The screening labs we supply keep queueing for the big floor centrifuge just to spin a couple of deep-well plates, so they want a small one on their own bench. Two plates a run, standard footprint (127.76 x 85.48 mm, give or take 0.5), 44 mm tall, up to 300 g each when full. The solids have to settle flat on the bottom of each well, with at least 1,800 g there, and we also need gentle runs from 600 rpm. Plates may come out up to 15 °C warmer than the room after 20 minutes. Closed, it can be 440 mm wide, 600 deep and 400 high, and 40 kg complete, because two people lift it into place. It runs on 200 to 240 V from an ordinary C14 cord, in rooms from 2 to 40 °C.

People will be people. They'll forget the second plate, so it has to stop itself. They'll tug at the lid during a run, so it must hold against 250 N at the front edge, yet close with one hand and less than 50 N. Nobody may reach a moving rotor, but after a power cut they need their plates back. Everything gets wiped with water or 70% ethanol, and whatever holds the plates goes through the autoclave at 121 °C. It must pass IEC 61010-2-020, including a rotor failure at full speed with nothing getting out.

Plan on 2,000 a year and about €1,500 each for parts and labour. We have our own machining, sheet metal, welding and paint, and the usual outside firms for castings, mouldings, forgings, extrusions, pressings, rubber, springs, plating, printed parts and electronics.

---

## What two full plates ask for

I design for 330 g a plate, a tenth over the brief, and a top speed of 4,000 rpm (419 rad/s). With the well bottoms 117 mm from the spindle, the field is 419² x 0.117 / 9.81 = 2,090 g.

A loaded carrier is the heavy case. The carrier weighs about 0.63 kg at 118 mm and the plate 0.33 kg at about 100 mm. Together they pull (0.074 + 0.033) x 419² = 18.8 kN, or 9.4 kN on each of two pivots. If one breaks loose, 0.96 kg leaves at 47 m/s with about 1,060 J.

## Choosing the layout

| Question | Chosen | Weighed against | Why the other loses |
|---|---|---|---|
| Holding plates | Two carriers that swing out | Plates fixed on edge | Open wells pour out at standstill |
| Drive | Motor directly under the rotor | Belt from a motor alongside | Saves height we don't need; adds a spindle and a wearing belt |
| Drive support | Soft mounts | Bolted to the floor | 20 g of unevenness at 110 mm shakes the bench with 0.02 x 0.11 x 419² = 390 N |
| Cooling | Air moved by the rotor | Compressor | Adds cost against the €1,500, though 15 °C of warming is allowed |
| Body | Folded steel | Large mouldings | More big tools for 2,000 a year, and a steel guard is still needed |
| Lid lock | Motor-driven hooks | Sprung latch with solenoid | Doesn't draw the lid down onto its seal |

## Rotor, pins and carriers

The rotor is a 284 mm disc, 38 mm thick, with a notch for each carrier. Solid bars beside the notches join opposite pins, so the two pulls balance without crossing the hub. Each hardened pin has an 18 mm shank in the rotor and a 22 mm journal for the carrier. The overhung load raises the pressure at the seat's edge to about 180 MPa, taken as a straight-line spread over 17.6 mm of full shank. Alone, that is under half the yield of 7075-T6; the press fit's own pressure and fatigue from repeated starts must still be worked in before release.

The pins are 0.03 mm tight. At 121 °C the aluminium outgrows the steel by about 0.024 mm, so a little grip remains.

The carriers have open grooves and lift off for cleaning. Halfway out, a tray corner reaches 144.6 mm out and 68.8 mm aside, a radius of 160.1 mm. The bowl's radius is 166, which leaves 5.9 mm, or 3.5 mm when the drive rocks on its mounts until the ballast meets its stop in front (1.5 x 120 / 74 = 2.4 mm). To the sides the ballast has 5 mm before it meets the motor stand, which would let a corner strike the bowl (5 x 120 / 74 = 8.1 mm), so it still needs stops all round.

A 1 in 5 cone centres the rotor and a cross driver turns it. The driver stands 11 mm deep in its groove while the nut has 8.75 mm of thread, so the nut cannot catch until the driver is in. Unscrewed, the captive nut pushes up on its retaining ring and jacks the rotor off the cone.

## Keeping a failure inside

A rolled 3 mm steel hoop, 110 mm high, surrounds the stainless bowl. It spans 5.5 to 115.5 mm below the deck; the swung-out carriers occupy 9 to 99 mm. Three wide legs are cut in the same blank and screwed to the floor. The lid has a 1.5 mm steel liner under its plastic shell.

## A drive that may sway

About 13 kg stands on three rubber mounts. At an estimated 3.1 N/mm across each, it sways at √(9,300 / 13) = 27 rad/s, about 255 rpm. A 3.5 kg ballast below the motor brings the rocking speed to an estimated 450 rpm. I set the lowest running speed at 500.

The ballast also works the imbalance switch. It meets the plunger after 0.5 mm, trips it at 1 mm and is stopped at 1.5 mm.

## A lid that locks and lets go

Two strikers, 300 mm apart, pass through the deck. A gear motor turns an eccentric 160°, which swings one hook by 20° and, through a link, the other. The hooks' ramps draw the lid down. The eccentric ends at dead centre, so it holds without power.

A 250 N tug at the front edge becomes 250 x 453 / 406 = 279 N at the strikers. If one takes it all, its 5 x 3 mm bar sees about 50 MPa.

The lock motor is fed only through the converter's standstill contact. After a power cut, a plug in the floor brings out a cord that turns the eccentric back. A sight glass over the spindle shows whether the rotor has stopped. Once unlocked, a sprung lever raises the left striker 16 mm to make room for fingers. One-way friction hinges hold the lid up.

## Air, spills and controls

Air enters beside the lid, passes a grille, leaves under the motor cover and goes out through slots in the rear wall. A 19 mm collar in the bowl keeps a spill out of the motor's opening. The display and keys lie under one closed foil on a 45° panel.

## How the pieces are made

| Pieces | Material | Process and what it asks |
|---|---|---|
| Base, motor stand, lock plate, brackets | Galvanised DX51D, 1.5 to 3 mm | Laser, brake; inside radius equal to thickness, clinched nuts |
| Housing | DC01, 1.5 mm | Laser, brake, powder coat; relieved corners |
| Guard ring, feet, lugs | S235 | Laser, roll, weld, zinc |
| Bowl; lid liner | 304, 1 mm; DC01, 1.5 mm | Drawn, then trimmed and pierced |
| Rotor | 7075-T6 | Forged, turned, milled; seats bored from the cone |
| Carriers | 7075-T6 | Extruded section, sawn, milled, anodised |
| Pivot pins | 420 stainless | Turned, hardened, ground |
| Nut, retaining ring; eccentric, hook posts | 303 stainless; brass C360 | Turned |
| Hooks, link, ejector, hinge arms, ballast | S235 | Laser-cut plate; hooks case-hardened |
| Strikers | 304, 3 mm | Laser, brake |
| Fascia, panel frame, lid shell; motor cover | ABS V0; PC-ABS V0 | Injection moulded; draft, even walls |
| Knob; sight glass | ABS; PC | Injection moulded |
| Rim ring | Silicone | Compression moulded |
| Foil; pane | PET; PC | Embossed; die cut |
| Ejector spring | Spring steel | Coiled, plated |

Motor, converter, 12 V supply, brake resistor, mains inlet, mounts, hinges, gear motor, switches and display are bought. The control board is our layout.

## Putting it together

1. Fit feet, inlet and power units to the base.
2. Bolt in the drive, then set the imbalance switch.
3. Bolt on the guard and screw the bowl to it.
4. Screw the finished lock under the deck and lower the housing.
5. Fit motor cover and lid, and check the lock switches.
6. Hang the fascia in its keyholes and screw it from below.
7. Fit rotor, carriers and plates; test earth, interlock and imbalance trip.

## Check against the brief

| Target | Verdict |
|---|---|
| Two standard plates, 0.5 mm oversize | Met: nest 129.0 x 86.5 mm against 128.26 x 85.98. In a 40 °C room plates may reach 55 °C, and polypropylene outgrows aluminium by 128 x 35 x 0.0001 = 0.45 mm. A 128.4 mm nest, with 0.14 mm to spare at 20 °C, would jam; this one keeps 0.29 mm, and 0.22 mm across |
| 44 mm tall, up to 300 g each | Height met: as it swings, the plate's top edge stays 88 - √(43² + 12²) = 43 mm out, and the rotor's middle ends at 22 mm. 300 g not shown: the carriers' strength and fatigue life at 330 g are to be worked out |
| 1,800 g, solids flat on the well bottom | 1,800 g met: 2,090 g along the wells. Flat missed toward the plate's ends: 49.5 mm aside at 117 mm out, the pull leans 23° |
| Gentle runs from 600 rpm | To be tested: set from 500, close above the estimated 450 rpm rocking speed |
| 440 x 600 x 400 mm closed | Met: about 400 x 540 x 347 over screw heads and rear earth lead |
| 40 kg | To be weighed: estimated 36 kg complete |
| 15 °C warming in 20 minutes | To be tested |
| 200 to 240 V, C14 | C14 met by the bought inlet; 200 to 240 V to be tested: converter and supply are bought for the full range, but the motor is rated 230 V; 200 V is 13% lower, so the motor must be tried at 4,000 rpm on 200 V |
| Rooms from 2 to 40 °C | To be tested, hottest with the motor loaded |
| Stops with a plate forgotten | To be tested: should trip in the run-up |
| Holds 250 N | To be tested: striker at 50 MPa |
| Closes under 50 N | To be tested: estimated 43 N |
| No access to a moving rotor | Missed through the release cord, which can open the lid over a turning rotor; the interlock is to be tested |
| Plates back after a power cut | Missed: the release cord's plug lies about 80 mm in from the front edge with 10 mm of room beneath, too low for fingers. The plug must move within reach or the feet grow, then be tested |
| Wiping; autoclave at 121 °C | To be tested over repeated cycles |
| IEC 61010-2-020, rotor failure | To be tested; only a burst test can prove the guard |
| €1,500 | Not costed; served by air cooling, folded sheet, the rolled guard and extruded carriers |

The release cord works whether or not the rotor has stopped, so the user must look first. That won't do: the cord must stay blocked until the rotor has stopped, without power too. Still to be worked out is a catch that the turning rotor itself keeps closed: how it is driven while the rotor sways on its soft mounts, and at what speed it lets go.

Two more weak spots stay open. At full speed the imbalance switch needs an estimated 120 g of difference, far more than in the run-up. Either a sum must show that the drive bears a smaller one arising there, or it needs a finer sensor. The open lid stands about 725 mm above the bench; the labs have yet to say whether their shelves clear it.

The model that follows still has the unblocked cord, which must be put right before release. Can the labs accept solids leaning up to 23° in the end wells, since no rotor within 440 mm levels them?

design.py (build123d, millimetres) builds the pieces and their assembly, and ends with product, the parts list, where each made piece names the folder of its shop programs. Its other words: bodies: what moves as one, the first standing still; joins: how the copies of a body hold; joints: a tree, each at 0 in the pose drawn; stops: copies that meet at the end of a range; loops: pins that close a linkage; followers: pushed along until they touch; springs: their two ends; cables: drawn only; order: each copy with the way it comes from, and how far; show: about six seconds of the product at work; along: threaded on before the wire is fixed; yearly: how many are made in a year; spec: the ratings, loads, sizes and flows of such a product; turn: leaves its place by turning. Part 1 of 3:

FILE: design.py
"""Air-cooled benchtop centrifuge with a two-place swing-out rotor for microplates."""
from functools import cache
from math import asin, cos, degrees, radians, sin, tan

from build123d import *


# Body: y = 0 is the seam between fascia and housing
WIDTH, DEPTH, DECK, FOOT_H = 395, 430, 268, 10
HEIGHT = DECK - FOOT_H
AXIS_Y, MOUTH_R = 227, 169  # the spindle, and the deck's opening round it
SKIN, CHASSIS, HEAVY, WALL = 1.5, 2, 3, 3  # three sheet gauges, and the large mouldings' wall
FLANGE = 26
CLEAR = {2: 2.4, 3: 3.4, 4: 4.5, 5: 5.5, 6: 6.6}
CLINCH = {4: (5.4, 7.9, 2), 5: (6.4, 8.7, 2), 6: (8.7, 11, 4)}  # hole, body, height
SIDE_SCREWS_Y, SIDE_SCREW_Z = (24, 215, 406), 13
HOOD_PLAY = 0.3
BASE_HALF, BASE_FRONT = WIDTH / 2 - SKIN - HOOD_PLAY, 4
BOSS_D, PILOT_D = 9, 3.4  # for tapping screws 4.2
FEET = [(x, y) for x in (-160, 160) for y in (55, 385)]
SUPPLY_AT, SUPPLY_PITCH, RESISTOR_AT, RESISTOR_PITCH, RELEASE_AT, RELEASE_D = (-142, 315), 55, (163, 253), 90, (20, 40), 12  # on the floor
EARTH_STUDS = [(-110, 405), (-90, 405), (138, 232), (120, 232), (-115, 45), (-135, 45)]  # one each for inlet, supply, converter, motor, bowl and housing
CABLE_CLIPS, P_CLIP_REACH, P_CLIP_R = [(-65, 80), (-118, 235), (87, 80), (133, 208), (-20, 345)], 11, 4.2
INLET_AT, INLET_CUT, CONVERTER_AT, CONVERTER_PITCH, LID_EARTH_AT = (-145, 70), (27.5, 47.5), (118, 55), (131, 60), (-105, 195)  # on the rear wall

# Fascia and panel: heights from the deck
FASCIA_DRAFT, FASCIA_TAPER, FASCIA_BOW, FASCIA_EDGE, NOSE_R = 2, 7, 880, 5, 7
BROW = [(-30, 3), (-66, -29), (-98, -64)]
CHIN = [(-98, -64), (-77, -92), (-62, -124), (-42, -265)]
FASCIA_STUDS, FASCIA_LIFT, KEYHOLE = [(x, -19) for x in (-160, 160)], 7, (11, 6.3)  # it hangs in two keyholes
FASCIA_SCREWS, BRACKET_SCREWS = [(x, -238) for x in (-150, 150)], [(x, 16) for x in (-130, 0, 130)]  # its bracket is screwed from below
PANEL = Pos(0, -64, -33) * Rot(45, 0, 0)
FOIL, FOIL_T, WINDOW, WINDOW_Y, PANE = (115, 59), 0.3, (98, 13), 10, (103, 18, 1)
KEYS, BLIND_KEY, KEY, KEY_RISE, KEY_SLOPE, KEY_TRAVEL = [(x, -20) for x in (-20, 0, 20, 40)], (-40, -20), (9.25, 6.25), 0.5, 1, 0.25
LAMPS, LAMP_SPACER = [(x, -20) for x in (26.5, 33.5)], 19
KNOB_AT, KNOB_D = (100, -2), 27
INSERT, WINGS, WINGS_X = (108.5, 52), (164, 56), 8  # the panel frame
DISPLAY_Z, DISPLAY_PITCH, BOARD_Z, PCB, TACT_H, ENCODER_H = -12.5, (115, 25), -25.5, 1.6, 26, 36.5
BOARD, BOARD_X, HEADER_AT = (190, 62), 20, (-32, 14)
BOARD_SCREWS = [(-69, 22), (-69, -20), (-36, -20), (58, -20), (84, 16), (84, -20)]
PLUGS = {"supply": (-70, 9), "imbalance": (-54, -22), "switches": (-62, -10), "sensor": (64, 26), "converter": (92, 26), "lock": (67, -25)}

# Chamber and drive: heights from the deck
BOWL_R, BOWL_T, BOWL_TOP, BOWL_FLOOR, BOWL_HOLE_R, BOWL_COLLAR, RIM_R = 166, 1, -4.5, -148, 53, 19, 177
LUG_ANGLES, LUG_SCREW_R, LUG_W, LUG_T = (30, 150, 210, 330), 187, 16, 4  # the bowl's ears, under the deck
LIP_R, LID_SQUEEZE, BOWL_SQUEEZE, SKIRT_SQUEEZE = 175, 1.5, 1.4, 0.5  # the rim ring
GUARD_R, GUARD_H, LEG_ARC, LEG_ANGLES, LEG_SCREW_R, LEG_FOOT_R, LEG_FOOT_T = 172, 110, 36, (90, 210, 330), 156, 146, 6
LEG_H, LEG_HOLES = HEIGHT - CHASSIS + BOWL_TOP - BOWL_T, (-13, 0, 13)
MOTOR_TOP, COVER_T, COVER_SCREW_R = -86, 2, 28
COVER = [(11.5, 8), (13, 4, 1.5), (22.3, 4, 1.5), (24, 1, 1.5), (36, 1), (42, -14, 2), (47.5, -15, 2), (59, -35, 6), (74, -39, 2), (74.5, -45)]  # mid-wall
# Suspension: heights from the bench. Soft mounts near the drive's centre of mass and a ballast far below it put both critical speeds under the lowest set speed, 500 rpm
MOTOR_Z, MOTOR_R, MOTOR_SCREW_R, MOTOR_FLANGE_Z, MOTOR_FLANGE_R, MOTOR_FLANGE_T, TERMINAL_Z = 45, 45, 35, 108, 70, 7, 96
MOUNT_R, MOUNT_H, MOUNT_ANGLES, BALLAST_R, BALLAST_T = 58, 28, (30, 150, 270), 75, 25  # the drive's weight presses the mounts 2 shorter
STAND_TOP, STAND_HALF, STAND_FOOT, STAND_Y, SNUBBER = MOTOR_FLANGE_Z - MOUNT_H, 83, 107, (-72, 60), 3
STAND_SCREWS, STAND_CLIP = [(x, y) for x in (-97, 97) for y in (-58, 46)], (18, 46)  # a clip on its side takes the motor's leads
SWAY_GAP, SWAY_STOP, SWAY_Z, PLUNGER_AT = 0.5, 1.5, 26, (-2.5, 8.9)  # the imbalance switch trips at 1 mm, and its bracket stops the ballast
SWAY_SCREWS = [(-17, -84.5), (-17, -98.5)]

# Rotor: heights from its top; x runs out through the carriers
ROTOR_TOP, ROTOR_TURN, ROTOR_R, ROTOR_T, CROWN_R, CROWN, ROTOR_EDGE = DECK - 34, 60, 142, 38, 100, 2.5, 2
BRIDGE, NOTCH, NOTCH_R = 22, 80, 14  # half widths, corner radius
HUB_R, HUB_Z, CONE_R, NUT_SEAT = 23, -41, (7.5, 5), -16
DRIVER_D, DRIVER_Z, GROOVE_W, GROOVE_L, GROOVE_H = 5, HUB_Z + 8.5, 5.2, 25, 12  # the driver is in its groove before the nut can catch
MARKS, MARK = [(0, -22), (0, 22)], (4, 0.5)  # two dots show how the groove lies
SKIRT_R, SKIRT_Z, MAGNET_R, MAGNET_ANGLES, MAGNET_HOLE = 15, -45.5, 19, (30, 150, 210, 330), (5.1, 5)  # the rotor's code runs 4 over the sensor
RING_THREAD, RING_PITCH, RING_H, RING_BORE, RING_FLANGE, RING_RELIEF = 24, 1.5, 10, 14.5, (28, 2), (21.6, 3)
RING_RECESS, RING_CORE, SPANNER_HOLE, SPANNER_HOLES = RING_FLANGE[0] + 0.8, RING_THREAD - RING_PITCH, (2, 3), [(-9, 0), (9, 0)]
NUT_THREAD, NUT_PITCH, NUT_GRIP, NUT_D, NUT_FLANGE, NUT_SOCKET, SOCKET_H = 8, 1.25, 8.75, 14, (21, 3), 8.1, 6  # for a hex key 8
PIVOT_X, PIVOT_Z = 88, -20  # swung out, the carriers run below the lid's collar and the guard ring's edge
PIN_HOLE, PIN_D, PIN_L, JOURNAL_D, JOURNAL_L, PIN_RELIEF, PIN_LEAD = 18, 18.03, 20, 22, 7.7, (17.6, 1.2, 1), 0.6  # tight in the autoclave too
# Carrier: heights from its pivot; it takes 330 g at 4000 rpm
NEST = (86.5, 129.0)  # SBS nest, for plates 0.5 oversize and at 55 C
ROOT_R, FLANK_R, BAY_R = 3, 5, 8  # each post's roots, toward the nest and at its flanks, and the ends of the bay before it
POST_W, POST_IN, POST_OUT, POST_TOP, POST_R, SEAT_Y, SEAT_W = 44, NEST[1] / 2 + ROOT_R, 79, 28, 3, 72, JOURNAL_D + 0.2
TRAY_W, NEST_Z, LIP_H, LEAD_IN, CORNER_GAP = 90, -32, 5, 1, 16.5
TRAY_Z, TRAY_KNEE, TRAY_END_Z, TRAY_CHAMFER, TRAY_CORNER = -47, 55, -38, 12, 17  # the tray is deepest in the middle, and its corners swing clear of the bowl

# Lid, as shut: heights from the deck
LID_POSE, LID_OPEN, HINGE_X, HINGE_Y, HINGE_Z, HINGE_W, HINGE_PITCH = 84, 99, 131, 426, 9, 33, 22
HINGE_FOOT_Y, HINGE_FOOT_H, HINGE_LEAF_Y, HINGE_LEAF_Z = 414, 8, 384, 17.5
ARM_T, ARM_STUDS = 4, [(-171, 270), (171, 270)]
LID_RIM, LID_HALF, LID_FRONT, LID_CORNER, LID_BOW = 7, 196, -27, -4, 2400
LID_CROWN = [(-40, 5.5), (265, 72), (440, 58)]  # front, highest point, rear
TONGUE_CROWN, TONGUE_R, TONGUE_BLEND = [(-40, -2), (250, 78.5), (440, 58)], 124, 16
GLASS_Z, GLASS_D, GLASS_HOLE, DISH_D = 72, 30, 24, 42
LINER_Z, LINER_HALF, LINER_FRONT, LINER_CORNER, SLIT_X, SLIT_Y, LINER_FLANGE = 8, 192, -21, 1, 186, 42, 10
NOTCH_W, NOTCH_Y = 40, 394
COLLAR = [(0, 22), (139, 22, 6), (151.5, -8, 4.5), (158, -8, 4.5), (163.5, 0, 4.5), (170, 0)]  # mid-sheet
GRILLE_R, GRILLE_SLOT, GRILLE_WEB, GRILLE_EYE = (13, 22, 31), 6, 3, 14
LID_SCREWS, SPACERS, SPACER_L = [(-126, 21), (0, 21), (126, 21)], [(-HINGE_X, 368), (HINGE_X, 368)], 35
STRIKER_X, STRIKER_Y, STRIKER_W, STRIKER_TIP, STRIKER_BAR, STRIKER_WINDOW, STRIKER_STUDS = 150, 20, 20, -22, 5, (11, 15), (14, 25)

# Lock, seen from the front: y from the deck, z forward from the lock plate's web
HOOK_Y, HOOK_Z, HOOK_T, POST_D, CRANK_DROP, THROW, ECCENTRIC_D, ECCENTRIC_L, ECCENTRIC_Z, GRUB_Z = -50, 12.5, 4, 8, 26, 4.5, 20, 25, 3.5, 4.5
WEB_Y, WEB_HALF, WEB_H, LOCK_SCREW_X = STRIKER_Y + HOOK_Z + HOOK_T / 2, 176, 114, 15
JAW_R, JAW_PLAY = STRIKER_TIP - HOOK_Y, 0.3
GEAR_SHAFT, EYE_AT, EYE_L = 6, (6, 20.5), 35  # the release cord's eye bolt stands in the eccentric
POST_COLLAR, POST_JOURNAL, POST_L, POST_THREAD_L = 19, POST_D - 0.08, 19.5, 9
CLIP_Z, CLIP_GROOVE = HOOK_Z + HOOK_T + 0.2, (6, 0.75)
SWING = degrees(asin(THROW / CRANK_DROP))  # to either side of plumb
CRANK_AT = (STRIKER_X, HOOK_Y - CRANK_DROP)
LINK_PIN = Vector(-16, -43).rotate(Axis.Z, SWING)
EJECTOR_AT, EJECTOR_Z, EJECTOR_T, EJECTOR_BORE, EJECTOR_EYE, EJECTOR_TAIL, EJECTOR_DROP, EJECTOR_LIFT = (-20, -24), 2, 8, 8.1, 5, 50, 10, 7.2
SPRING_ANCHOR, SPRING_D, SPRING_WIRE, SPRING_WINDOW = (-108, -74, 5.3), 13, 1.8, (76, 10)
GEAR_OFFSET, GEAR_SCREW_R, SWITCH_PITCH, SWITCH_T, SWITCH_PRESSED, SWITCH_SET = 7, 15.5, 9.5, 6.4, 8.5, 1.2
COMMON, MAKE, BREAK = -8, 0.8, 8  # a microswitch's tabs
LEVER_AT, LEVER_POSES = (-8.6, 7.6, SWITCH_T / 2), (0, 0, 9.5)
LID_SWITCH = Pos(-84, EJECTOR_AT[1] - EJECTOR_DROP - SWITCH_PRESSED)
HOOK_SWITCH = Pos(LINK_PIN + (-STRIKER_X, HOOK_Y)) * Rot(0, 0, 90) * Pos(-5.5, -4.5 - SWITCH_PRESSED)
OPEN_SWITCH = Pos(LINK_PIN.rotate(Axis.Z, -2 * SWING) + (STRIKER_X, HOOK_Y)) * Rot(0, 0, -90) * Pos(-5.5, -4.5 - SWITCH_PRESSED)

# Mains switch: heights from the rocker's pivot. In each pole a sprung plunger rides over the ridge of a contact blade
ROCKER_AT, ROCKER_TILT, ROCKER_HEEL, TRUNNION_R, TRUNNION_L = (0, 14, 2), 9, (8.2, -3), 1, 15.6
POLES, SLEEVE_R, SLEEVE_L, ROCKER_PLAY = [(0, -3.5), (0, 3.5)], 1.8, 9.5, 0.05
CLICK_R, CLICK_L, CLICK_WIRE, CLICK_FREE, CLICK_FITTED = 1, 5.5, 0.25, 7.5, 5.5  # the plunger and its spring
CONTACT, CONTACT_T, RIDGE_HALF, RIDGE_SLOPE = (10, 4.4), 0.5, 3, 15
RIDGE_H = RIDGE_HALF * tan(radians(RIDGE_SLOPE))
RIDGE_Z = -((CLICK_FITTED + CLICK_L - CLICK_R) * cos(radians(ROCKER_TILT + RIDGE_SLOPE)) + CLICK_R + CONTACT_T / 2) / cos(radians(RIDGE_SLOPE))

UP, DOWN, CUT = (Align.CENTER, Align.CENTER, Align.MIN), (Align.CENTER, Align.CENTER, Align.MAX), Mode.SUBTRACT
SIDES, FLIP = (-1, 1), Rot(180, 0, 0)


def around(r, angles, centre=(0, 0)):
    return [(centre[0] + r * cos(radians(a)), centre[1] + r * sin(radians(a))) for a in angles]


def hinge_holes(y):
    return [(s * HINGE_X + t * HINGE_PITCH / 2, y) for s in SIDES for t in SIDES]


LOCK_SCREWS = [(s * STRIKER_X + t * LOCK_SCREW_X, STRIKER_Y) for s in SIDES for t in SIDES]
GEAR_SCREWS = around(GEAR_SCREW_R, MOUNT_ANGLES, (0, -GEAR_OFFSET))
EJECTOR_SCREWS = [EJECTOR_AT, SPRING_ANCHOR[:2]]
STRIKER_HOLES = [(s * (STRIKER_X + x), STRIKER_Y) for s in SIDES for x in STRIKER_STUDS]
SWITCH_HOLES = [Pos(s * SWITCH_PITCH / 2, 0) for s in SIDES]
DISPLAY_SCREWS = [(s * DISPLAY_PITCH[0] / 2, WINDOW_Y + t * DISPLAY_PITCH[1] / 2) for s in SIDES for t in SIDES]
CONVERTER_SCREWS = [(CONVERTER_AT[0] + s * CONVERTER_PITCH[0] / 2, CONVERTER_AT[1] + t * CONVERTER_PITCH[1] / 2) for s in SIDES for t in SIDES]
SUPPLY_SCREWS = [(SUPPLY_AT[0], SUPPLY_AT[1] + s * SUPPLY_PITCH / 2) for s in SIDES]
FLOOR_SCREWS = [(RESISTOR_AT[0], RESISTOR_AT[1] + s * RESISTOR_PITCH / 2) for s in SIDES] + [(x, AXIS_Y + y) for x, y in SWAY_SCREWS]
FRAME_SCREWS = [(x, AXIS_Y + y) for x, y in STAND_SCREWS + around(LEG_SCREW_R, [a + b for a in LEG_ANGLES for b in LEG_HOLES])]
MOUNTS, MOTOR_SCREWS = around(MOUNT_R, MOUNT_ANGLES), around(MOTOR_SCREW_R, MOUNT_ANGLES)


def outline(*corners):
    """A face through corners (x, y) or (x, y, radius)."""
    with BuildSketch() as sketch:
        with BuildLine():
            Polyline(*[c[:2] for c in corners], close=True)
        make_face()
        for x, y, r in (c for c in corners if len(c) == 3):
            fillet(sketch.vertices().sort_by_distance((x, y, 0))[0], r)
    face = sketch.face()
    return face if face.normal_at().Z > 0 else -face


def strip(t, *line):
    """The section of a wall t thick about its middle line; bends have an inside radius of t, unless a corner gives its middle radius."""
    points = [Vector(*c[:2]) for c in line]
    normals = [(b - a).normalized().rotate(Axis.Z, 90) for a, b in zip(points, points[1:])]
    faces = {-1: [], 1: []}
    for corner, point, a, b in zip(line, points, [normals[0], *normals], [*normals, normals[-1]]):
        for side, face in faces.items():
            p = point + (a + b) * (side * t / 2 / (1 + a.dot(b)))
            radius = (corner[2] if len(corner) == 3 else 1.5 * t) - side * t / 2 * (1 if a.cross(b).Z > 0 else -1)
            face.append((p.X, p.Y) if a is b else (p.X, p.Y, radius))
    return outline(*faces[-1], *faces[1][::-1])


def turned(*corners):
    """A section (r, z) revolved about z."""
    with BuildPart() as part:
        with BuildSketch(Plane.XZ):
            add(outline(*corners))
        revolve()
    return part.part


# ---- Body

def make_base():
    """Floor, side flanges and rear wall, whose top flange carries the hinges"""
    mid, top, half = CHASSIS / 2, HEIGHT - SKIN - CHASSIS / 2, BASE_HALF - 2 * CHASSIS - 1
    with BuildPart() as base:
        with BuildSketch(Plane.YZ):
            add(strip(CHASSIS, (BASE_FRONT, mid), (DEPTH - mid, mid), (DEPTH - mid, top), (DEPTH - 24, top)))
        extrude(amount=half, both=True)
        for side in SIDES:  # a lip spreads each hinge's pull along the flange
            with BuildSketch(Plane.YZ.offset(side * half)):
                add(strip(CHASSIS, (HINGE_FOOT_Y, top), (DEPTH - 27, top), (DEPTH - 27, top - 17)))
            extrude(amount=-side * 150)
        with BuildSketch(Plane.XZ.offset(-BASE_FRONT)):
            add(strip(CHASSIS, (mid - BASE_HALF, FLANGE), (mid - BASE_HALF, mid), (BASE_HALF - mid, mid), (BASE_HALF - mid, FLANGE)))
        extrude(amount=-(DEPTH - BASE_FRONT - 8))
        with BuildSketch(Plane.XZ.offset(-DEPTH)):  # between its bends the wall fills the housing
            with Locations((0, HEIGHT / 2)):
                RectangleRounded(2 * BASE_HALF - 1, HEIGHT - 16, 2)
        extrude(amount=CHASSIS)
        with BuildSketch(Plane.XZ.offset(-DEPTH)):
            with Locations(INLET_AT):
                RectangleRounded(*INLET_CUT, 1)
            with Locations(*CONVERTER_SCREWS):
                Circle(CLINCH[4][0] / 2)
            with Locations(LID_EARTH_AT):
                Circle(2)
            with Locations((0, 150)), GridLocations(12, 0, 25, 1):  # the cooling air leaves here
                SlotOverall(50, 4, rotation=90)
        extrude(amount=CHASSIS, mode=CUT)
        with BuildSketch():
            for places, d in ((FEET, CLINCH[6][0]), (FRAME_SCREWS, CLEAR[6]), (FLOOR_SCREWS + CABLE_CLIPS, CLINCH[4][0]), (SUPPLY_SCREWS, CLEAR[3]),
                              (BRACKET_SCREWS, CLEAR[5]), (EARTH_STUDS, 4), ([RELEASE_AT], RELEASE_D)):
                with Locations(*places):
                    Circle(d / 2)
        extrude(amount=CHASSIS, mode=CUT)
        with BuildSketch(Plane.XY.offset(top)), Locations(*hinge_holes(HINGE_FOOT_Y)):
            Circle(CLINCH[4][0] / 2)
        extrude(amount=mid, both=True, mode=CUT)
        with BuildSketch(Plane.YZ), Locations(*[(y, SIDE_SCREW_Z) for y in SIDE_SCREWS_Y]):
            Circle(CLINCH[4][0] / 2)
        extrude(amount=WIDTH, both=True, mode=CUT)
    return base.part


def make_housing():
    """Deck and sides, with mitred front flanges for the fascia."""
    mid, bend, half = SKIN / 2, 2 * SKIN, WIDTH / 2
    relief = bend + SKIN
    with BuildPart() as housing:
        with BuildSketch(Plane.XY.offset(-relief)):
            add(strip(SKIN, (half - FLANGE, mid), (half - mid, mid), (half - mid, FLANGE)))
            mirror(about=Plane.YZ)
        extrude(amount=relief - HEIGHT)
        with BuildSketch(Plane.YZ):
            add(strip(SKIN, (mid, -FLANGE), (mid, -mid), (FLANGE, -mid)))
        extrude(amount=half - relief, both=True)
        with BuildSketch(Plane.XZ):
            add(outline((half - relief, -relief), (half - relief, -relief - 2), (half - FLANGE, -FLANGE - 2), (half - FLANGE - 2, -FLANGE), (half - relief - 2, -relief)))
            mirror(about=Plane.YZ)
        extrude(amount=SKIN, both=True, mode=CUT)
        with BuildSketch(Plane.XZ.offset(-relief)):
            add(strip(SKIN, (mid - half, -HEIGHT), (mid - half, -mid), (half - mid, -mid), (half - mid, -HEIGHT)))
        extrude(amount=relief - DEPTH)
        with BuildSketch():
            with Locations((0, AXIS_Y)):
                Circle(MOUTH_R)
            with Locations((0, STRIKER_Y)), GridLocations(2 * STRIKER_X, 0, 2, 1):
                RectangleRounded(6, STRIKER_W + 6, 1)
            with Locations(*LOCK_SCREWS):
                Circle(CLEAR[5] / 2)
            with Locations(*hinge_holes(HINGE_FOOT_Y)):
                Circle(CLEAR[4] / 2)
        extrude(amount=-SKIN, mode=CUT)
        with BuildSketch(Plane.XZ), Locations(*FASCIA_STUDS), Locations((0, FASCIA_LIFT / 2)):
            SlotCenterToCenter(FASCIA_LIFT, KEYHOLE[1], rotation=90)
            with Locations((0, FASCIA_LIFT / 2)):
                Circle(KEYHOLE[0] / 2)
        extrude(amount=-SKIN, mode=CUT)
        with BuildSketch(Plane.YZ), Locations(*[(y, SIDE_SCREW_Z - HEIGHT) for y in SIDE_SCREWS_Y]):
            Circle(CLEAR[4] / 2)
        extrude(amount=WIDTH, both=True, mode=CUT)
    return housing.part


@cache
def fascia_form(inset, rounded=True):
    """The fascia as a solid, inset from its outer face: bowed in plan, with a sloped brow over a hollow chin."""
    with BuildPart() as form:
        with BuildSketch(Plane.XZ), Locations((0, -HEIGHT / 2)):
            Rectangle(WIDTH - 2 * inset, HEIGHT - 2 * inset)
        extrude(amount=110)
        draft(form.faces().filter_by(Axis.Z), Plane.XZ, FASCIA_DRAFT)
        draft(form.faces().filter_by(Axis.X), Plane.XZ, FASCIA_TAPER)
        with BuildSketch(Plane.YZ) as profile:
            with BuildLine():
                ThreePointArc(*BROW)
                hollow = ThreePointArc(*CHIN[:3])
                TangentArc(*CHIN[2:], tangent=hollow % 1)
                Polyline(CHIN[3], (20, CHIN[3][1]), (20, 30), BROW[0])
            make_face()
            fillet(profile.vertices().sort_by(Axis.X)[0], NOSE_R)
            if inset:
                offset(amount=-inset, kind=Kind.INTERSECTION)
        bow = Axis((0, FASCIA_BOW, 0), (0, 0, 1))
        revolve(profile.sketch.rotate(bow, -20).faces(), bow, 40, mode=Mode.INTERSECT)
        if rounded:
            fillet([e for e in form.edges() if e.center().Y < -1 and e in form.faces().filter_by(GeomType.PLANE).edges()], FASCIA_EDGE - inset)
    return form.part


def panel_recess(inset):
    """The foil's seat; its lower wall leans out to leave the mould."""
    with BuildPart() as recess:
        with BuildSketch(Plane(PANEL).offset(-inset)):
            RectangleRounded(FOIL[0] + 1 + 2 * inset, FOIL[1] + 1 + inset, 3)
        with BuildSketch(Plane(PANEL).offset(6 - inset)), Locations((0, -3)):
            RectangleRounded(FOIL[0] + 4 + 2 * inset, FOIL[1] + 9 + 2 * inset, 3)
        loft()
    return recess.part


def make_fascia():
    panel = Plane(PANEL)
    with BuildPart() as bosses:
        with Locations(Plane.XZ), Locations(*FASCIA_STUDS, *FASCIA_SCREWS):
            Cone(BOSS_D / 2, BOSS_D / 2 + 0.5, 50, align=UP)
            Cone(PILOT_D / 2, PILOT_D / 2 - 0.45, 50, align=UP, mode=CUT)
        add(panel_recess(WALL))
        add(fascia_form(WALL / 2, False), mode=Mode.INTERSECT)
    with BuildPart() as fascia:
        add(fascia_form(0))
        add(fascia_form(WALL), mode=CUT)
        add(bosses.part)
        add(panel_recess(0), mode=CUT)
        for z, grow in ((0, 0), (-WALL, 1)):  # the panel frame's opening widens toward the back
            with BuildSketch(panel.offset(z)), Locations((0, 1.7 * grow)):
                RectangleRounded(INSERT[0] + 0.4 + 0.2 * grow, INSERT[1] + 0.4 + 3.4 * grow, 1.5)
        loft(mode=CUT)
        shaft = (PANEL * Pos(*KNOB_AT, -1)).position
        with Locations(Plane.XZ), Locations((shaft.X, shaft.Z, 75)):
            Cone(5.4, 4.6, 50, mode=CUT)
    return fascia.part


def make_fascia_bracket():
    """Holds the fascia down in its keyholes, and stiffens the floor's front edge"""
    mid = SKIN / 2
    with BuildPart() as bracket:
        with BuildSketch(Plane.YZ):
            add(strip(SKIN, (mid, FLANGE), (mid, mid), (FLANGE, mid)))
        extrude(amount=FASCIA_SCREWS[1][0] + 10, both=True)
        with Locations(*BRACKET_SCREWS):
            Hole(CLINCH[4][0] / 2)
        with BuildSketch(Plane.XZ), Locations(*[(x, z + HEIGHT - CHASSIS) for x, z in FASCIA_SCREWS]):
            Circle(CLEAR[4] / 2)
        extrude(amount=-SKIN, mode=CUT)
    return bracket.part


def make_panel_frame():
    """Bonded into the fascia under the foil; it guides the key switches and carries pane, display and board"""
    with BuildPart() as frame:
        with BuildSketch():
            RectangleRounded(*INSERT, 1.5)
        extrude(amount=-WALL)
        with BuildSketch(Plane.XY.offset(-WALL)):
            with Locations((WINGS_X, 0)):
                RectangleRounded(*WINGS, 3)
            Rectangle(INSERT[0] - 4, WINGS[1], mode=CUT)
        extrude(amount=-2)
        for places, z in ((DISPLAY_SCREWS, DISPLAY_Z), (BOARD_SCREWS, BOARD_Z)):
            with Locations(*[(x, y, z) for x, y in places]):
                Cone(2.9, 3.1, -z - WALL, align=UP)
                Cone(1.2, 1.02, -z - WALL, align=UP, mode=CUT)
        with BuildSketch():
            with Locations((0, WINDOW_Y)):
                RectangleRounded(*WINDOW, 1)
            for places, d in ((KEYS, 4.2), (LAMPS, 3.4)):
                with Locations(*places):
                    Circle(d / 2)
        extrude(amount=-WALL, mode=CUT)
        with BuildSketch(), Locations((0, WINDOW_Y)):
            RectangleRounded(PANE[0] + 0.6, PANE[1] + 0.6, 1)
        extrude(amount=-PANE[2], mode=CUT)
    return frame.part


def blisters():
    with BuildPart() as ovals:
        for place in (*KEYS, BLIND_KEY):
            for z, inset in ((0, 0), (KEY_RISE, KEY_SLOPE)):
                with BuildSketch(Plane.XY.offset(z)), Locations(place):
                    Ellipse(KEY[0] - inset, KEY[1] - inset)
            loft()
    return ovals.part


def make_foil():
    """One closed sheet over pane, lamps and switches; the keys are embossed in it."""
    with BuildPart() as foil:
        with BuildSketch():
            RectangleRounded(*FOIL, 2.5)
        extrude(amount=FOIL_T)
        with Locations((0, 0, FOIL_T)):
            add(blisters())
        add(blisters(), mode=CUT)
    return foil.part


def make_pane():
    with BuildPart() as pane:
        with BuildSketch():
            RectangleRounded(*PANE[:2], 1)
        extrude(amount=PANE[2])
    return pane.part


def make_knob():
    """Pressed onto the encoder's 6 mm D shaft, which ends at the origin; a spring ring keeps the slit hub tight."""
    r, skirt = KNOB_D / 2, -8.5
    with BuildPart() as knob:
        add(turned((0, 2.5), (r - 0.5, 2.5, 1.5), (r, skirt), (r - 1.8, skirt), (r - 2.3, 0, 1), (4.72, 0, 0.5), (4.64, -7), (0, -7)))
        with BuildSketch():
            Circle(2.955)
            with Locations((0, 3.455)):
                Rectangle(6, 4, mode=CUT)
        extrude(amount=-7, taper=-0.55, mode=CUT)
        with BuildSketch(Plane.XY.offset(-1.5)):
            Rectangle(11, 1.2)
        extrude(amount=skirt, taper=-1, mode=CUT)
    return knob.part


def make_board():
    with BuildPart() as board:
        with BuildSketch():
            with Locations((BOARD_X, 0)):
                Rectangle(*BOARD)
            with Locations(*BOARD_SCREWS):
                Circle(1.6, mode=CUT)
            with Locations(KNOB_AT), GridLocations(0, 11.2, 1, 2):  # the encoder's lugs
                SlotOverall(2.8, 1.5, mode=CUT)
        extrude(amount=PCB)
    return board.part


# ---- Chamber

def bowl_section(start, end):
    """The raised middle rises as a collar inside the motor cover's brim, and keeps spills and spray out of the motor's opening."""
    floor, wall, top = BOWL_FLOOR - BOWL_T / 2, BOWL_R + BOWL_T / 2, BOWL_TOP - BOWL_T / 2
    return strip(BOWL_T, (start, floor + BOWL_COLLAR), (60, floor + BOWL_COLLAR, 4.5), (65, floor + 8, 4.5), (72, floor + 8, 6), (84, floor, 6), (wall, floor, 28), (wall, top, 4.5), (end, top))


def lug_plan():
    with BuildSketch() as plan:
        SlotCenterPoint((GUARD_R, 0), (LUG_SCREW_R, 0), LUG_W)
    return plan.sketch


def make_bowl():
    with BuildPart() as bowl:
        with BuildSketch(Plane.XZ):
            add(bowl_section(BOWL_HOLE_R, LUG_SCREW_R + LUG_W))
        revolve()
        with BuildSketch():
            Circle(RIM_R)
            for angle in LUG_ANGLES:
                add(lug_plan(), rotation=angle)
            with Locations(*around(LUG_SCREW_R, LUG_ANGLES)):
                Circle(CLEAR[5] / 2, mode=CUT)
        extrude(amount=-HEIGHT, mode=Mode.INTERSECT)
    return bowl.part


def make_rim_ring():
    """Grips the deck's edge. Its upper lip seals on the lid, its lower lip on the bowl's rim, its skirt inside the bowl."""
    top, bottom, skirt = LINER_Z + LID_SQUEEZE, BOWL_TOP - BOWL_SQUEEZE, BOWL_R + SKIRT_SQUEEZE
    return turned((RIM_R, 0), (RIM_R, 3, 1.5), (170.4, 3.4, 1.2), (170.4, 5.5, 1.2), (LIP_R, top - 1), (LIP_R - 0.6, top), (167, 5.4, 6), (161, -1, 4), (163.5, -12, 1), (skirt, -12),
                  (skirt + 0.2, -3.4, 1), (170.4, -3.4, 2), (LIP_R - 0.7, bottom), (LIP_R, bottom + 1), (171.2, -SKIN), (MOUTH_R, -SKIN), (MOUTH_R, 0))


def leg_sector(angle=0):
    return outline((0, 0), *around(2 * GUARD_R, (angle - LEG_ARC / 2, angle + LEG_ARC / 2)))


def make_guard_ring():
    """Rolled hoop with a welded seam, which holds a burst; its three wide legs are cut in the same blank"""
    with BuildPart() as ring:
        Cylinder(GUARD_R + HEAVY, GUARD_H, align=DOWN)
        with BuildSketch():
            add([leg_sector(angle) for angle in LEG_ANGLES])
            Circle(GUARD_R + HEAVY, mode=Mode.INTERSECT)
            Circle(GUARD_R, mode=CUT)
        extrude(amount=-LEG_H)
        Cylinder(GUARD_R, GUARD_H, align=DOWN, mode=CUT)
    return ring.part


def make_guard_foot():
    with BuildPart() as foot:
        with BuildSketch():
            add(leg_sector())
            Circle(GUARD_R, mode=Mode.INTERSECT)
            Circle(LEG_FOOT_R, mode=CUT)
            with Locations(*around(LEG_SCREW_R, LEG_HOLES)):
                Circle(3, mode=CUT)
        extrude(amount=LEG_FOOT_T)
    return foot.part


def make_bowl_lug():
    with BuildPart() as lug:
        with BuildSketch():
            add(lug_plan())
            Circle(GUARD_R + HEAVY, mode=CUT)
            with Locations((LUG_SCREW_R, 0)):
                Circle(2, mode=CUT)
        extrude(amount=LUG_T)
    return lug.part


def make_motor_stand():
    """A bridge over the ballast, which stiffens the floor; its hole ends the motor's sway all round"""
    mid, top = HEAVY / 2, STAND_TOP - FOOT_H - CHASSIS - HEAVY / 2
    half = [(STAND_HALF - mid, top), (STAND_HALF - mid, mid), (STAND_FOOT, mid)]
    with BuildPart() as stand:
        with BuildSketch(Plane.XZ.offset(-STAND_Y[0])):
            add(strip(HEAVY, *[(s * x, z) for s in SIDES for x, z in half[::s]]))
        extrude(amount=STAND_Y[0] - STAND_Y[1])
        for places, d in (([(0, 0)], 2 * (MOTOR_R + SNUBBER)), (MOUNTS, CLEAR[6]), (STAND_SCREWS, CLINCH[6][0])):
            with Locations(*places):
                Cylinder(d / 2, 2 * STAND_TOP, mode=CUT)
        with BuildSketch(Plane.YZ.offset(STAND_HALF)), Locations(STAND_CLIP):
            Circle(CLINCH[4][0] / 2)
        extrude(amount=-HEAVY, mode=CUT)
    return stand.part


def make_ballast():
    with BuildPart() as ballast:
        with BuildSketch():
            Circle(BALLAST_R)
            with Locations(*MOTOR_SCREWS):
                Circle(CLEAR[6] / 2, mode=CUT)
        extrude(amount=BALLAST_T)
    return ballast.part


def make_motor_cover():
    """Stands on the motor's top; the chamber's air leaves under its brim."""
    with BuildPart() as cover:
        with BuildSketch(Plane.XZ):
            add(strip(COVER_T, *COVER))
        revolve()
        with Locations(*around(COVER_SCREW_R, MOUNT_ANGLES)):
            Cylinder(CLEAR[3] / 2, 3 * COVER_T, mode=CUT)
    return cover.part


def make_switch_bracket():
    """Its slots set the imbalance switch's gap, and its edge takes the ballast before the plunger bottoms"""
    mid, x, z = CHASSIS / 2, -(SWITCH_T + CHASSIS) / 2, SWAY_Z - FOOT_H - CHASSIS
    with BuildPart() as bracket:
        with BuildSketch(Plane.XZ.offset(BALLAST_R + SWAY_STOP)):
            add(strip(CHASSIS, (-25, mid), (x, mid), (x, z + 10)))
        extrude(amount=30)
        with BuildSketch(), Locations(*SWAY_SCREWS):
            SlotOverall(CLEAR[4] + 4, CLEAR[4], rotation=90)
        extrude(amount=CHASSIS, mode=CUT)
        with BuildSketch(Plane.YZ.offset(x)), Locations((-BALLAST_R - SWAY_GAP - PLUNGER_AT[1], z)), GridLocations(0, SWITCH_PITCH, 1, 2):
            Circle(CLEAR[2] / 2)
        extrude(amount=CHASSIS, both=True, mode=CUT)
    return bracket.part


# ---- Rotor

def make_rotor():
    core, recess, step = RING_CORE / 2, RING_RECESS / 2, -RING_FLANGE[1]
    with BuildPart() as rotor:
        add(turned((0, 0), (CROWN_R, 0), (ROTOR_R, -CROWN, ROTOR_EDGE), (ROTOR_R, -ROTOR_T, ROTOR_EDGE), (HUB_R, -ROTOR_T, 0.8), (HUB_R, SKIRT_Z), (SKIRT_R, SKIRT_Z), (SKIRT_R, HUB_Z), (0, HUB_Z)))
        for grow, depth, taper in ((0, GROOVE_H, 0), (2 * LEAD_IN, 2 * LEAD_IN, 45)):
            with BuildSketch(Plane.XY.offset(HUB_Z)):
                SlotOverall(GROOVE_L + grow, GROOVE_W + grow, rotation=90)
            extrude(amount=depth, taper=taper, mode=CUT)
        add(turned((0, 0), (recess, 0), (recess, step), (core, step), (core, NUT_SEAT), (CONE_R[1], NUT_SEAT), (CONE_R[0], HUB_Z), (0, HUB_Z)), mode=CUT)
        Cylinder(RING_THREAD / 2, RING_H + 1, align=DOWN, mode=CUT)
        with BuildSketch(), GridLocations(2 * BRIDGE + ROTOR_R, 0, 2, 1):
            RectangleRounded(ROTOR_R, 2 * NOTCH, NOTCH_R)
        extrude(amount=SKIRT_Z, mode=CUT)
        with BuildSketch(Plane.XZ), Locations((-PIVOT_X, PIVOT_Z), (PIVOT_X, PIVOT_Z)):
            Circle(PIN_HOLE / 2)
        extrude(amount=ROTOR_R, both=True, mode=CUT)
        with Locations(*[(x, y, SKIRT_Z) for x, y in around(MAGNET_R, MAGNET_ANGLES)]):
            Cylinder(MAGNET_HOLE[0] / 2, MAGNET_HOLE[1], align=UP, mode=CUT)
        with Locations(*MARKS):
            Cylinder(MARK[0] / 2, MARK[1], align=DOWN, mode=CUT)
    return rotor.part


def make_clamping_nut():
    """Its flange clamps the rotor, and jacks it off the cone against the retaining ring"""
    with BuildPart() as nut:
        Cylinder(NUT_D / 2, -NUT_SEAT, align=UP)
        Cylinder(NUT_FLANGE[0] / 2, NUT_FLANGE[1], align=UP)
        chamfer(nut.edges().group_by(Axis.Z)[-1], 0.5)
        Cylinder(NUT_THREAD / 2, -NUT_SEAT - SOCKET_H, align=UP, mode=CUT)
        with BuildSketch(Plane.XY.offset(-NUT_SEAT)):
            RegularPolygon(NUT_SOCKET / 2, 6, major_radius=False)
        extrude(amount=-SOCKET_H, mode=CUT)
    return nut.part


def make_retaining_ring():
    """Keeps the nut in the rotor; a pin spanner tightens it."""
    (d, h), (neck, w), r, bore = RING_FLANGE, RING_RELIEF, RING_THREAD / 2, RING_BORE / 2
    with BuildPart() as ring:
        add(turned((bore, 0), (d / 2, 0), (d / 2, -h), (neck / 2, -h), (neck / 2, -h - w), (r, -h - w), (r, 1 - RING_H), (r - 1, -RING_H), (bore, -RING_H)))
        with Locations(*SPANNER_HOLES):
            Hole(SPANNER_HOLE[0] / 2, SPANNER_HOLE[1])
    return ring.part


def make_pivot_pin():
    """Ground to suit its gauged bore, chilled, and slid into the warmed rotor from the notch, so that the field drives its shoulder home"""
    (neck, w, root), r, journal = PIN_RELIEF, PIN_D / 2, JOURNAL_D / 2
    return turned((0, -JOURNAL_L), (journal - PIN_LEAD, -JOURNAL_L), (journal, PIN_LEAD - JOURNAL_L), (journal, 0), (neck / 2, 0, root), (neck / 2, w), (r, w + PIN_LEAD),
                  (r, PIN_L - PIN_LEAD), (r - PIN_LEAD, PIN_L), (0, PIN_L))


def carrier_section(stock=0):
    """The tray and its posts, with stock on both faces of each post."""
    inner, outer = POST_IN - stock, POST_OUT + stock
    half = [(TRAY_KNEE, TRAY_Z), (POST_OUT, TRAY_END_Z), (outer, TRAY_END_Z + 1), (outer, POST_TOP - LEAD_IN), (outer - LEAD_IN, POST_TOP), (inner + LEAD_IN, POST_TOP),
            (inner, POST_TOP - LEAD_IN), (inner, NEST_Z + LIP_H)]
    return [(s * y, z) for s in SIDES for y, z in half[::s]]


def make_carrier():
    """A tray between two posts, whose grooves hang on the pivot pins."""
    lip, half = NEST_Z + LIP_H, POST_W / 2
    with BuildPart() as carrier:
        with BuildSketch(Plane.YZ):
            add(outline(*carrier_section()))
        extrude(amount=TRAY_W / 2, both=True)
        with BuildSketch(Plane.XZ):
            add(outline((0, TRAY_Z), (TRAY_W / 2 - TRAY_CHAMFER, TRAY_Z), (TRAY_W / 2, TRAY_Z + TRAY_CHAMFER), (TRAY_W / 2, lip), (half, lip, FLANK_R), (half, POST_TOP, POST_R), (0, POST_TOP)))
            mirror(about=Plane.YZ)
        extrude(amount=POST_OUT, both=True, mode=Mode.INTERSECT)
        with BuildSketch(), GridLocations(TRAY_W, 2 * POST_OUT, 2, 2):
            RegularPolygon(TRAY_CORNER, 4)
        extrude(amount=TRAY_Z, mode=CUT)
        for plane, start, wall, reach in ((Plane.XZ, 0, NEST[0] / 2, NEST[1] / 2), (Plane.YZ, NEST[1] / 2 - CORNER_GAP, NEST[1] / 2, TRAY_W)):  # the nest's corners are open
            with BuildSketch(plane):
                add(outline((start, NEST_Z), (wall, NEST_Z), (wall, lip - LEAD_IN), (wall + LEAD_IN, lip), (start, lip)))
                mirror(about=Plane.YZ)
            extrude(amount=reach, both=True, mode=CUT)
        with BuildPart(mode=CUT) as bays:
            with BuildSketch(Plane.XY.offset(NEST_Z)), GridLocations(0, 2 * (POST_IN - BAY_R), 1, 2):
                SlotCenterToCenter(POST_W + 2 * FLANK_R, 2 * BAY_R)
            extrude(amount=LIP_H)
            fillet(bays.edges().group_by(Axis.Z)[0], ROOT_R)
        for side in SIDES:
            with BuildSketch(Plane.XZ.offset(side * SEAT_Y)):
                SlotCenterPoint((0, TRAY_Z), (0, 0), SEAT_W)
            extrude(amount=side * POST_OUT, mode=CUT)
    return carrier.part


# ---- Lid

def crown(points, inset):
    """All that lies under a roof which is arched both ways."""
    front, top, rear = [(y, z - inset) for y, z in points]
    with BuildSketch(Plane.YZ) as profile:
        with BuildLine():
            for end in (front, rear):
                TangentArc(top, end, tangent=(end[0] - top[0], 0))
            Polyline(front, (front[0], -30), (rear[0], -30), rear)
        make_face()
    bow = Axis((0, 0, -LID_BOW), (0, 1, 0))
    return Solid.revolve(profile.sketch.rotate(bow, -7).face(), 14, bow)


def eaves(part):
    """The edges round an arched roof."""
    roof = [f for f in part.faces() if f.normal_at().Z > 0.8]
    return [e for f in roof for e in f.edges() if sum(e in g.edges() for g in roof) == 1]


def lid_plan(half, front, corner, rear, r):
    with BuildSketch() as plan:
        with BuildLine():
            ThreePointArc((-half, corner), (0, front), (half, corner))
            Polyline((half, corner), (half, rear), (-half, rear), (-half, corner))
        make_face()
        fillet(plan.vertices(), r)
    return plan.sketch


@cache
def lid_form(inset):
    """The lid as a solid, inset from its outer face, with the raised tongue that fades out toward the front."""
    with BuildPart() as tongue:
        with BuildSketch(Plane.XY.offset(-20)):
            SlotCenterPoint((0, 0), (0, AXIS_Y), 2 * (TONGUE_R - 1.4 * inset))
        extrude(amount=105)
        draft(tongue.faces().filter_by(Axis.Z, reverse=True), Plane.XY.offset(LID_CROWN[1][1]), 45)
        add(crown(TONGUE_CROWN, inset), mode=Mode.INTERSECT)
        fillet([e for e in eaves(tongue) if e.center().Y > 0], TONGUE_BLEND - inset)
        split(bisect_by=Plane.XY.offset(15))
    with BuildPart() as form:
        with BuildSketch(Plane.XY.offset(LID_RIM)):
            add(lid_plan(LID_HALF - inset, LID_FRONT + inset, LID_CORNER + 0.8 * inset, DEPTH - inset, 10 - inset))
        extrude(amount=75, taper=2)
        add(crown(LID_CROWN, inset), mode=Mode.INTERSECT)
        if not inset:
            fillet(eaves(form), WALL + 0.5)
        add(tongue.part)
        with Locations((0, AXIS_Y)):
            add(turned((0, GLASS_Z - inset), (GLASS_D / 2 + 0.3 + inset / 2, GLASS_Z - inset), (DISH_D / 2 + 2 + 1.5 * inset, GLASS_Z + 8), (0, GLASS_Z + 8)), mode=CUT)
    return form.part


@cache
def lid_fittings():
    """Screw bosses, and the pips that centre the liner."""
    with BuildPart() as fittings:
        with Locations((0, 0, LINER_Z + SKIN)), Locations(*LID_SCREWS, *[(x, y, SPACER_L) for x, y in SPACERS]):
            Cone(BOSS_D / 2, BOSS_D / 2 + 0.3, 30, align=UP)
            Cone(PILOT_D / 2, PILOT_D / 2 - 0.3, 30, align=UP, mode=CUT)
        with BuildSketch(Plane.XY.offset(LINER_Z)), Locations((0, 308)), GridLocations(2 * SLIT_X + 11, 0, 2, 1):
            Rectangle(10, 1.6)
        extrude(amount=70, taper=-0.6)
        add(lid_form(WALL / 2), mode=Mode.INTERSECT)
    return fittings.part


@cache
def lid_openings():
    with BuildPart() as openings:
        with Locations((0, AXIS_Y, GLASS_Z)):
            Cone(GLASS_HOLE / 2 + 0.1, GLASS_HOLE / 2, WALL, align=DOWN)
        with BuildSketch(Plane.XY.offset(LID_RIM)), Locations((0, DEPTH)), GridLocations(2 * HINGE_X, 0, 2, 1):
            Rectangle(HINGE_W + 9, 12)
        extrude(amount=12, taper=3)
    return openings.part


def make_lid_shell():
    with BuildPart() as shell:
        add(lid_form(0))
        add(lid_form(WALL), mode=CUT)
        add(lid_fittings())
        add(lid_openings(), mode=CUT)
    return shell.part


def make_sight_glass():
    r = GLASS_HOLE / 2 - 0.1
    return turned((0, 2), (GLASS_D / 2 - 0.1, 2, 0.8), (GLASS_D / 2, 0), (r, 0), (r - 0.1, -WALL), (r - 1.4, -WALL), (r - 1.5, 0, 0.5), (0, 0))


def liner_channel(flange=LINER_FLANGE):
    x, lean = SLIT_X - SKIN / 2, flange * tan(radians(3))
    return strip(SKIN, (-x - lean, flange), (-x, 0, 2.5 * SKIN), (x, 0, 2.5 * SKIN), (x + lean, flange))


def liner_piercings():
    with BuildSketch() as holes:
        with Locations((0, AXIS_Y)):
            Circle(GRILLE_EYE / 2)
            for r in GRILLE_R:
                start = degrees(asin((GRILLE_SLOT + GRILLE_WEB) / 2 / r))
                with PolarLocations(0, 4):
                    SlotArc(Edge.make_circle(r, start_angle=start, end_angle=90 - start), GRILLE_SLOT)
        with Locations((0, STRIKER_Y)), GridLocations(2 * (STRIKER_X + 1), 0, 2, 1):
            RectangleRounded(2 * HEAVY, STRIKER_W + 1, 0.8)
        with Locations(*LID_SCREWS, *SPACERS):
            Circle(CLEAR[4] / 2)
        with Locations(*STRIKER_HOLES, *ARM_STUDS, *hinge_holes(HINGE_LEAF_Y)):
            Circle(2)
    return holes.sketch

def make_lid_liner():
    """The lid's armour, about its middle plane. Air comes in beside its side flanges and goes through the grille."""
    with BuildPart() as liner:
        with BuildSketch():
            add(lid_plan(LINER_HALF, LINER_FRONT, LINER_CORNER, SLIT_Y, 5))
            with Locations((0, SLIT_Y)):
                Rectangle(2 * SLIT_X - 12, 10)
        extrude(amount=SKIN / 2, both=True)
        with BuildSketch(Plane.XZ.offset(-SLIT_Y - 2)):
            add(liner_channel())
        extrude(amount=SLIT_Y + 2 - HINGE_Y)
        with BuildSketch():
            with Locations((0, AXIS_Y)):
                Circle(COLLAR[-1][0])
            with Locations((0, DEPTH)), GridLocations(2 * HINGE_X, 0, 2, 1):
                RectangleRounded(NOTCH_W, 2 * (DEPTH - NOTCH_Y), 1)
        extrude(amount=SKIN, both=True, mode=CUT)
        with BuildSketch(Plane.XZ.offset(-AXIS_Y)):
            add(strip(SKIN, *COLLAR))
        revolve(axis=Axis((0, AXIS_Y, 0), (0, 0, 1)))
        extrude(liner_piercings(), 30, both=True, mode=CUT)
    return liner.part


def make_hinge_arm():
    """Takes the hinge's torque forward to the liner's stiff collar"""
    (x, y), inner, rear = ARM_STUDS[1], HINGE_X - 19, NOTCH_Y - 1
    with BuildPart() as arm:
        with BuildSketch():
            add(outline((inner, rear, 3), (x + 9, rear, 3), (x + 9, y - 9, 8), (x - 9, y - 9, 8), (x - 17, 315, 40), (inner, 360, 10)))
            with Locations((x, y), *hinge_holes(HINGE_LEAF_Y)[2:]):
                Circle(CLEAR[4] / 2, mode=CUT)
            with Locations(SPACERS[1]):
                Circle(5.5, mode=CUT)
        extrude(amount=ARM_T / 2, both=True)
    return arm.part


def make_striker():
    foot = LINER_Z + SKIN + HEAVY / 2
    with BuildPart() as striker:
        with BuildSketch(Plane.XZ):
            add(strip(HEAVY, (0, STRIKER_TIP), (0, foot), (STRIKER_STUDS[1] + 7, foot)))
        extrude(amount=STRIKER_W / 2, both=True)
        fillet(striker.edges().filter_by(Axis.X).group_by(Axis.Z)[0], 1.5)
        with BuildSketch(Plane.YZ), Locations((0, STRIKER_TIP + STRIKER_BAR + STRIKER_WINDOW[1] / 2)):
            RectangleRounded(*STRIKER_WINDOW, 1.5)
        extrude(amount=HEAVY, both=True, mode=CUT)
        with Locations(*[(x, 0, foot) for x in STRIKER_STUDS]):
            Hole(CLEAR[4] / 2)
    return striker.part


# ---- Lock

LOCK_SWITCH_HOLES = [place * hole for place in (LID_SWITCH, HOOK_SWITCH, OPEN_SWITCH) for hole in SWITCH_HOLES]


def make_lock_plate():
    mid = HEAVY / 2
    with BuildPart() as plate:
        with BuildSketch(Plane.YZ):
            add(strip(HEAVY, (-WEB_H, -mid), (-SKIN - mid, -mid), (-SKIN - mid, 24)))
        extrude(amount=WEB_HALF, both=True)
        with BuildSketch(), GridLocations(2 * STRIKER_X, 0, 2, 1):  # the strikers pass through the flange
            SlotOverall(30, 8, rotation=90)
        extrude(amount=WEB_Y, both=True, mode=CUT)
        with BuildSketch():
            with Locations((-STRIKER_X, HOOK_Y), (STRIKER_X, HOOK_Y)):
                Circle(CLEAR[5] / 2)
            with Locations(*EJECTOR_SCREWS):
                Circle(3.1)
            with Locations((SPRING_ANCHOR[0] + 6 + SPRING_WINDOW[0] / 2, SPRING_ANCHOR[1])):
                RectangleRounded(*SPRING_WINDOW, 1.5)
            with Locations(*LOCK_SWITCH_HOLES):  # the switches are set in these slots, on the bench
                SlotCenterToCenter(2 * SWITCH_SET, CLEAR[2], rotation=90)
            with Locations(CRANK_AT):
                Circle(6.15)
                with Locations(*GEAR_SCREWS):
                    Circle(CLEAR[3] / 2)
        extrude(amount=-HEAVY, mode=CUT)
        with BuildSketch(Plane.XZ), Locations(*[(x, WEB_Y - y) for x, y in LOCK_SCREWS]):
            Circle(CLINCH[5][0] / 2)
        extrude(amount=SKIN + HEAVY, mode=CUT)
    return plate.part


def make_hook():
    """As locked: the ramped nose lies over the striker's bar, straight above the pivot. The round jaw stops the lid short of its switch's end; the fork takes the eccentric."""
    grip, throat = JAW_R + STRIKER_BAR + JAW_PLAY, 4.5
    with BuildPart() as hook:
        with BuildSketch():
            add(outline((-13, 20), (throat, 20), (throat, grip), (-13, grip)))
            Circle(JAW_R, mode=Mode.INTERSECT)
            fork = [(*tuple(Vector(x, y).rotate(Axis.Z, SWING))[:2], r) for x, y, r in ((-22, -18, 8), (-22, -49, 5), (-10.1, -49, 5), (-10.1, -11, 10), (10.1, -11, 10), (10.1, -37, 2), (17, -37, 2), (17, -10, 8))]
            add(outline((23, 36, 8), (8, 41.5, 10), (-8, 41.5, 2), (-8, grip + 2.5, 1), (-1.5, grip), (throat, grip, 1.5), (throat, 20), (-13, 20), (-13, 0, 30), *fork))
            Circle(POST_D / 2, mode=CUT)
            with Locations(LINK_PIN):
                Circle(2, mode=CUT)
        extrude(amount=HOOK_T)
    return hook.part


def make_link():
    with BuildPart() as link:
        with BuildSketch():
            SlotCenterToCenter(2 * STRIKER_X, 12)
            with GridLocations(2 * STRIKER_X, 0, 2, 1):
                Circle(2.6, mode=CUT)
        extrude(amount=HEAVY)
    return link.part


def make_hook_post():
    with BuildPart() as post:
        Cylinder(POST_COLLAR / 2, HOOK_Z, align=UP)
        Cylinder(POST_JOURNAL / 2, POST_L, align=UP)
        chamfer(post.edges().group_by(Axis.Z)[-1], 0.5)
        with BuildSketch(Plane.XY.offset(CLIP_Z)):
            Circle(POST_D)
            Circle(CLIP_GROOVE[0] / 2, mode=CUT)
        extrude(amount=CLIP_GROOVE[1], mode=CUT)
        Cylinder(2.5, POST_THREAD_L, align=UP, mode=CUT)
        Cylinder(2.1, POST_THREAD_L + 2.5, align=UP, mode=CUT)
    return post.part


def make_eccentric():
    """A set screw holds it on the gear motor's flat; in a power cut a cord on its eye bolt turns it back."""
    with BuildPart() as eccentric:
        with Locations((0, THROW)):
            Cylinder(ECCENTRIC_D / 2, ECCENTRIC_L, align=UP)
        chamfer(eccentric.edges().group_by(Axis.Z)[-1], 0.5)
        Hole(GEAR_SHAFT / 2)
        with BuildSketch(Plane.YZ), Locations(EYE_AT):
            Circle(2)
        extrude(amount=ECCENTRIC_D, both=True, mode=CUT)
        with BuildSketch(Plane.XZ), Locations((0, GRUB_Z)):
            Circle(2)
        extrude(amount=-ECCENTRIC_D, mode=CUT)
    return eccentric.part


def make_ejector():
    """As the shut lid holds it: the spring on its tail lifts the left striker by 16, and its lower edge works the lid switch."""
    x, pad = -STRIKER_X - EJECTOR_AT[0], STRIKER_TIP - EJECTOR_AT[1]
    with BuildPart() as ejector:
        with BuildSketch():
            add(outline((x - 7, pad, 1), (x + 6, pad, 1), (x + 10, pad - 4, 3), (9, 9, 8), (5, -EJECTOR_TAIL - 5.5, 4.5), (-5, -EJECTOR_TAIL - 5.5, 4.5), (-8, -EJECTOR_DROP, 8), (x - 7, -EJECTOR_DROP, 3)))
            Circle(EJECTOR_BORE / 2, mode=CUT)
            with Locations((0, -EJECTOR_TAIL)):
                Circle(EJECTOR_EYE / 2, mode=CUT)
        extrude(amount=EJECTOR_T)
    return ejector.part


def make_ejector_spring():
    """Its eyes are crossed: one lies round the anchor screw, the other goes through the ejector's tail."""
    length, r = (SPRING_ENDS[1] - SPRING_ENDS[0]).length, (SPRING_D - SPRING_WIRE) / 2
    with BuildPart() as spring:
        with Locations((0, 0, 2 * r)):
            add(make_washer(SPRING_D - 2 * SPRING_WIRE, SPRING_D, length - 4 * r))
        for z, inward, turn in ((r, r, 0), (length - r, -r, 90)):
            with Locations(Pos(0, 0, z) * Rot(0, 0, turn)):
                Torus(r, SPRING_WIRE / 2, rotation=(90, 0, 0))
                with Locations((0, 0, inward)):
                    Box(2 * r, SPRING_WIRE / 2, SPRING_WIRE / 2)
        Box(2 * SPRING_D, 2 * SPRING_D, length, align=UP, mode=Mode.INTERSECT)  # the fitted length counts to the wire's middle
    return spring.part


# ---- Bought parts

def make_screw(d, length, head_d, head_h, tapping=False):
    with BuildPart() as screw:
        tip = (0.1 * d, 0.8 * d) if tapping else (0.38 * d, 0.12 * d)
        add(turned((0, head_h), (head_d * 0.3, head_h), (head_d / 2, head_h * 0.45, head_h / 2), (head_d / 2, 0), (d / 2, 0), (d / 2, tip[1] - length), (tip[0], -length), (0, -length)))
        with BuildSketch(Plane.XY.offset(head_h)):
            if tapping or d < 3:
                Rectangle(d, d / 5)
                Rectangle(d / 5, d)
            else:
                RegularPolygon(0.31 * d, 6, major_radius=False)
        extrude(amount=-0.6 * head_h, mode=CUT)
    return screw.part


@cache
def make_button_screw(d, length):
    return make_screw(d, length, min(1.9 * d, 10.5), 0.55 * d)


def make_washer(bore, d, t):
    return turned((bore / 2, 0), (d / 2, 0), (d / 2, t), (bore / 2, t))


def make_pin(d, length, lead):
    return turned((0, 0), (d / 2 - lead, 0), (d / 2, lead), (d / 2, length - lead), (d / 2 - lead, length), (0, length))


@cache
def make_clinch_nut(d):
    hole, body, h = CLINCH[d]
    return turned((d / 2, -0.9), (hole / 2, -0.9), (hole / 2, 0), (body / 2, 0), (body / 2, h), (d / 2, h))


def make_nut(d=4, flats=7, h=3.2):
    with BuildPart() as nut:
        with BuildSketch():
            RegularPolygon(flats / 2, 6, major_radius=False)
            Circle(d / 2, mode=CUT)
        extrude(amount=h)
    return nut.part
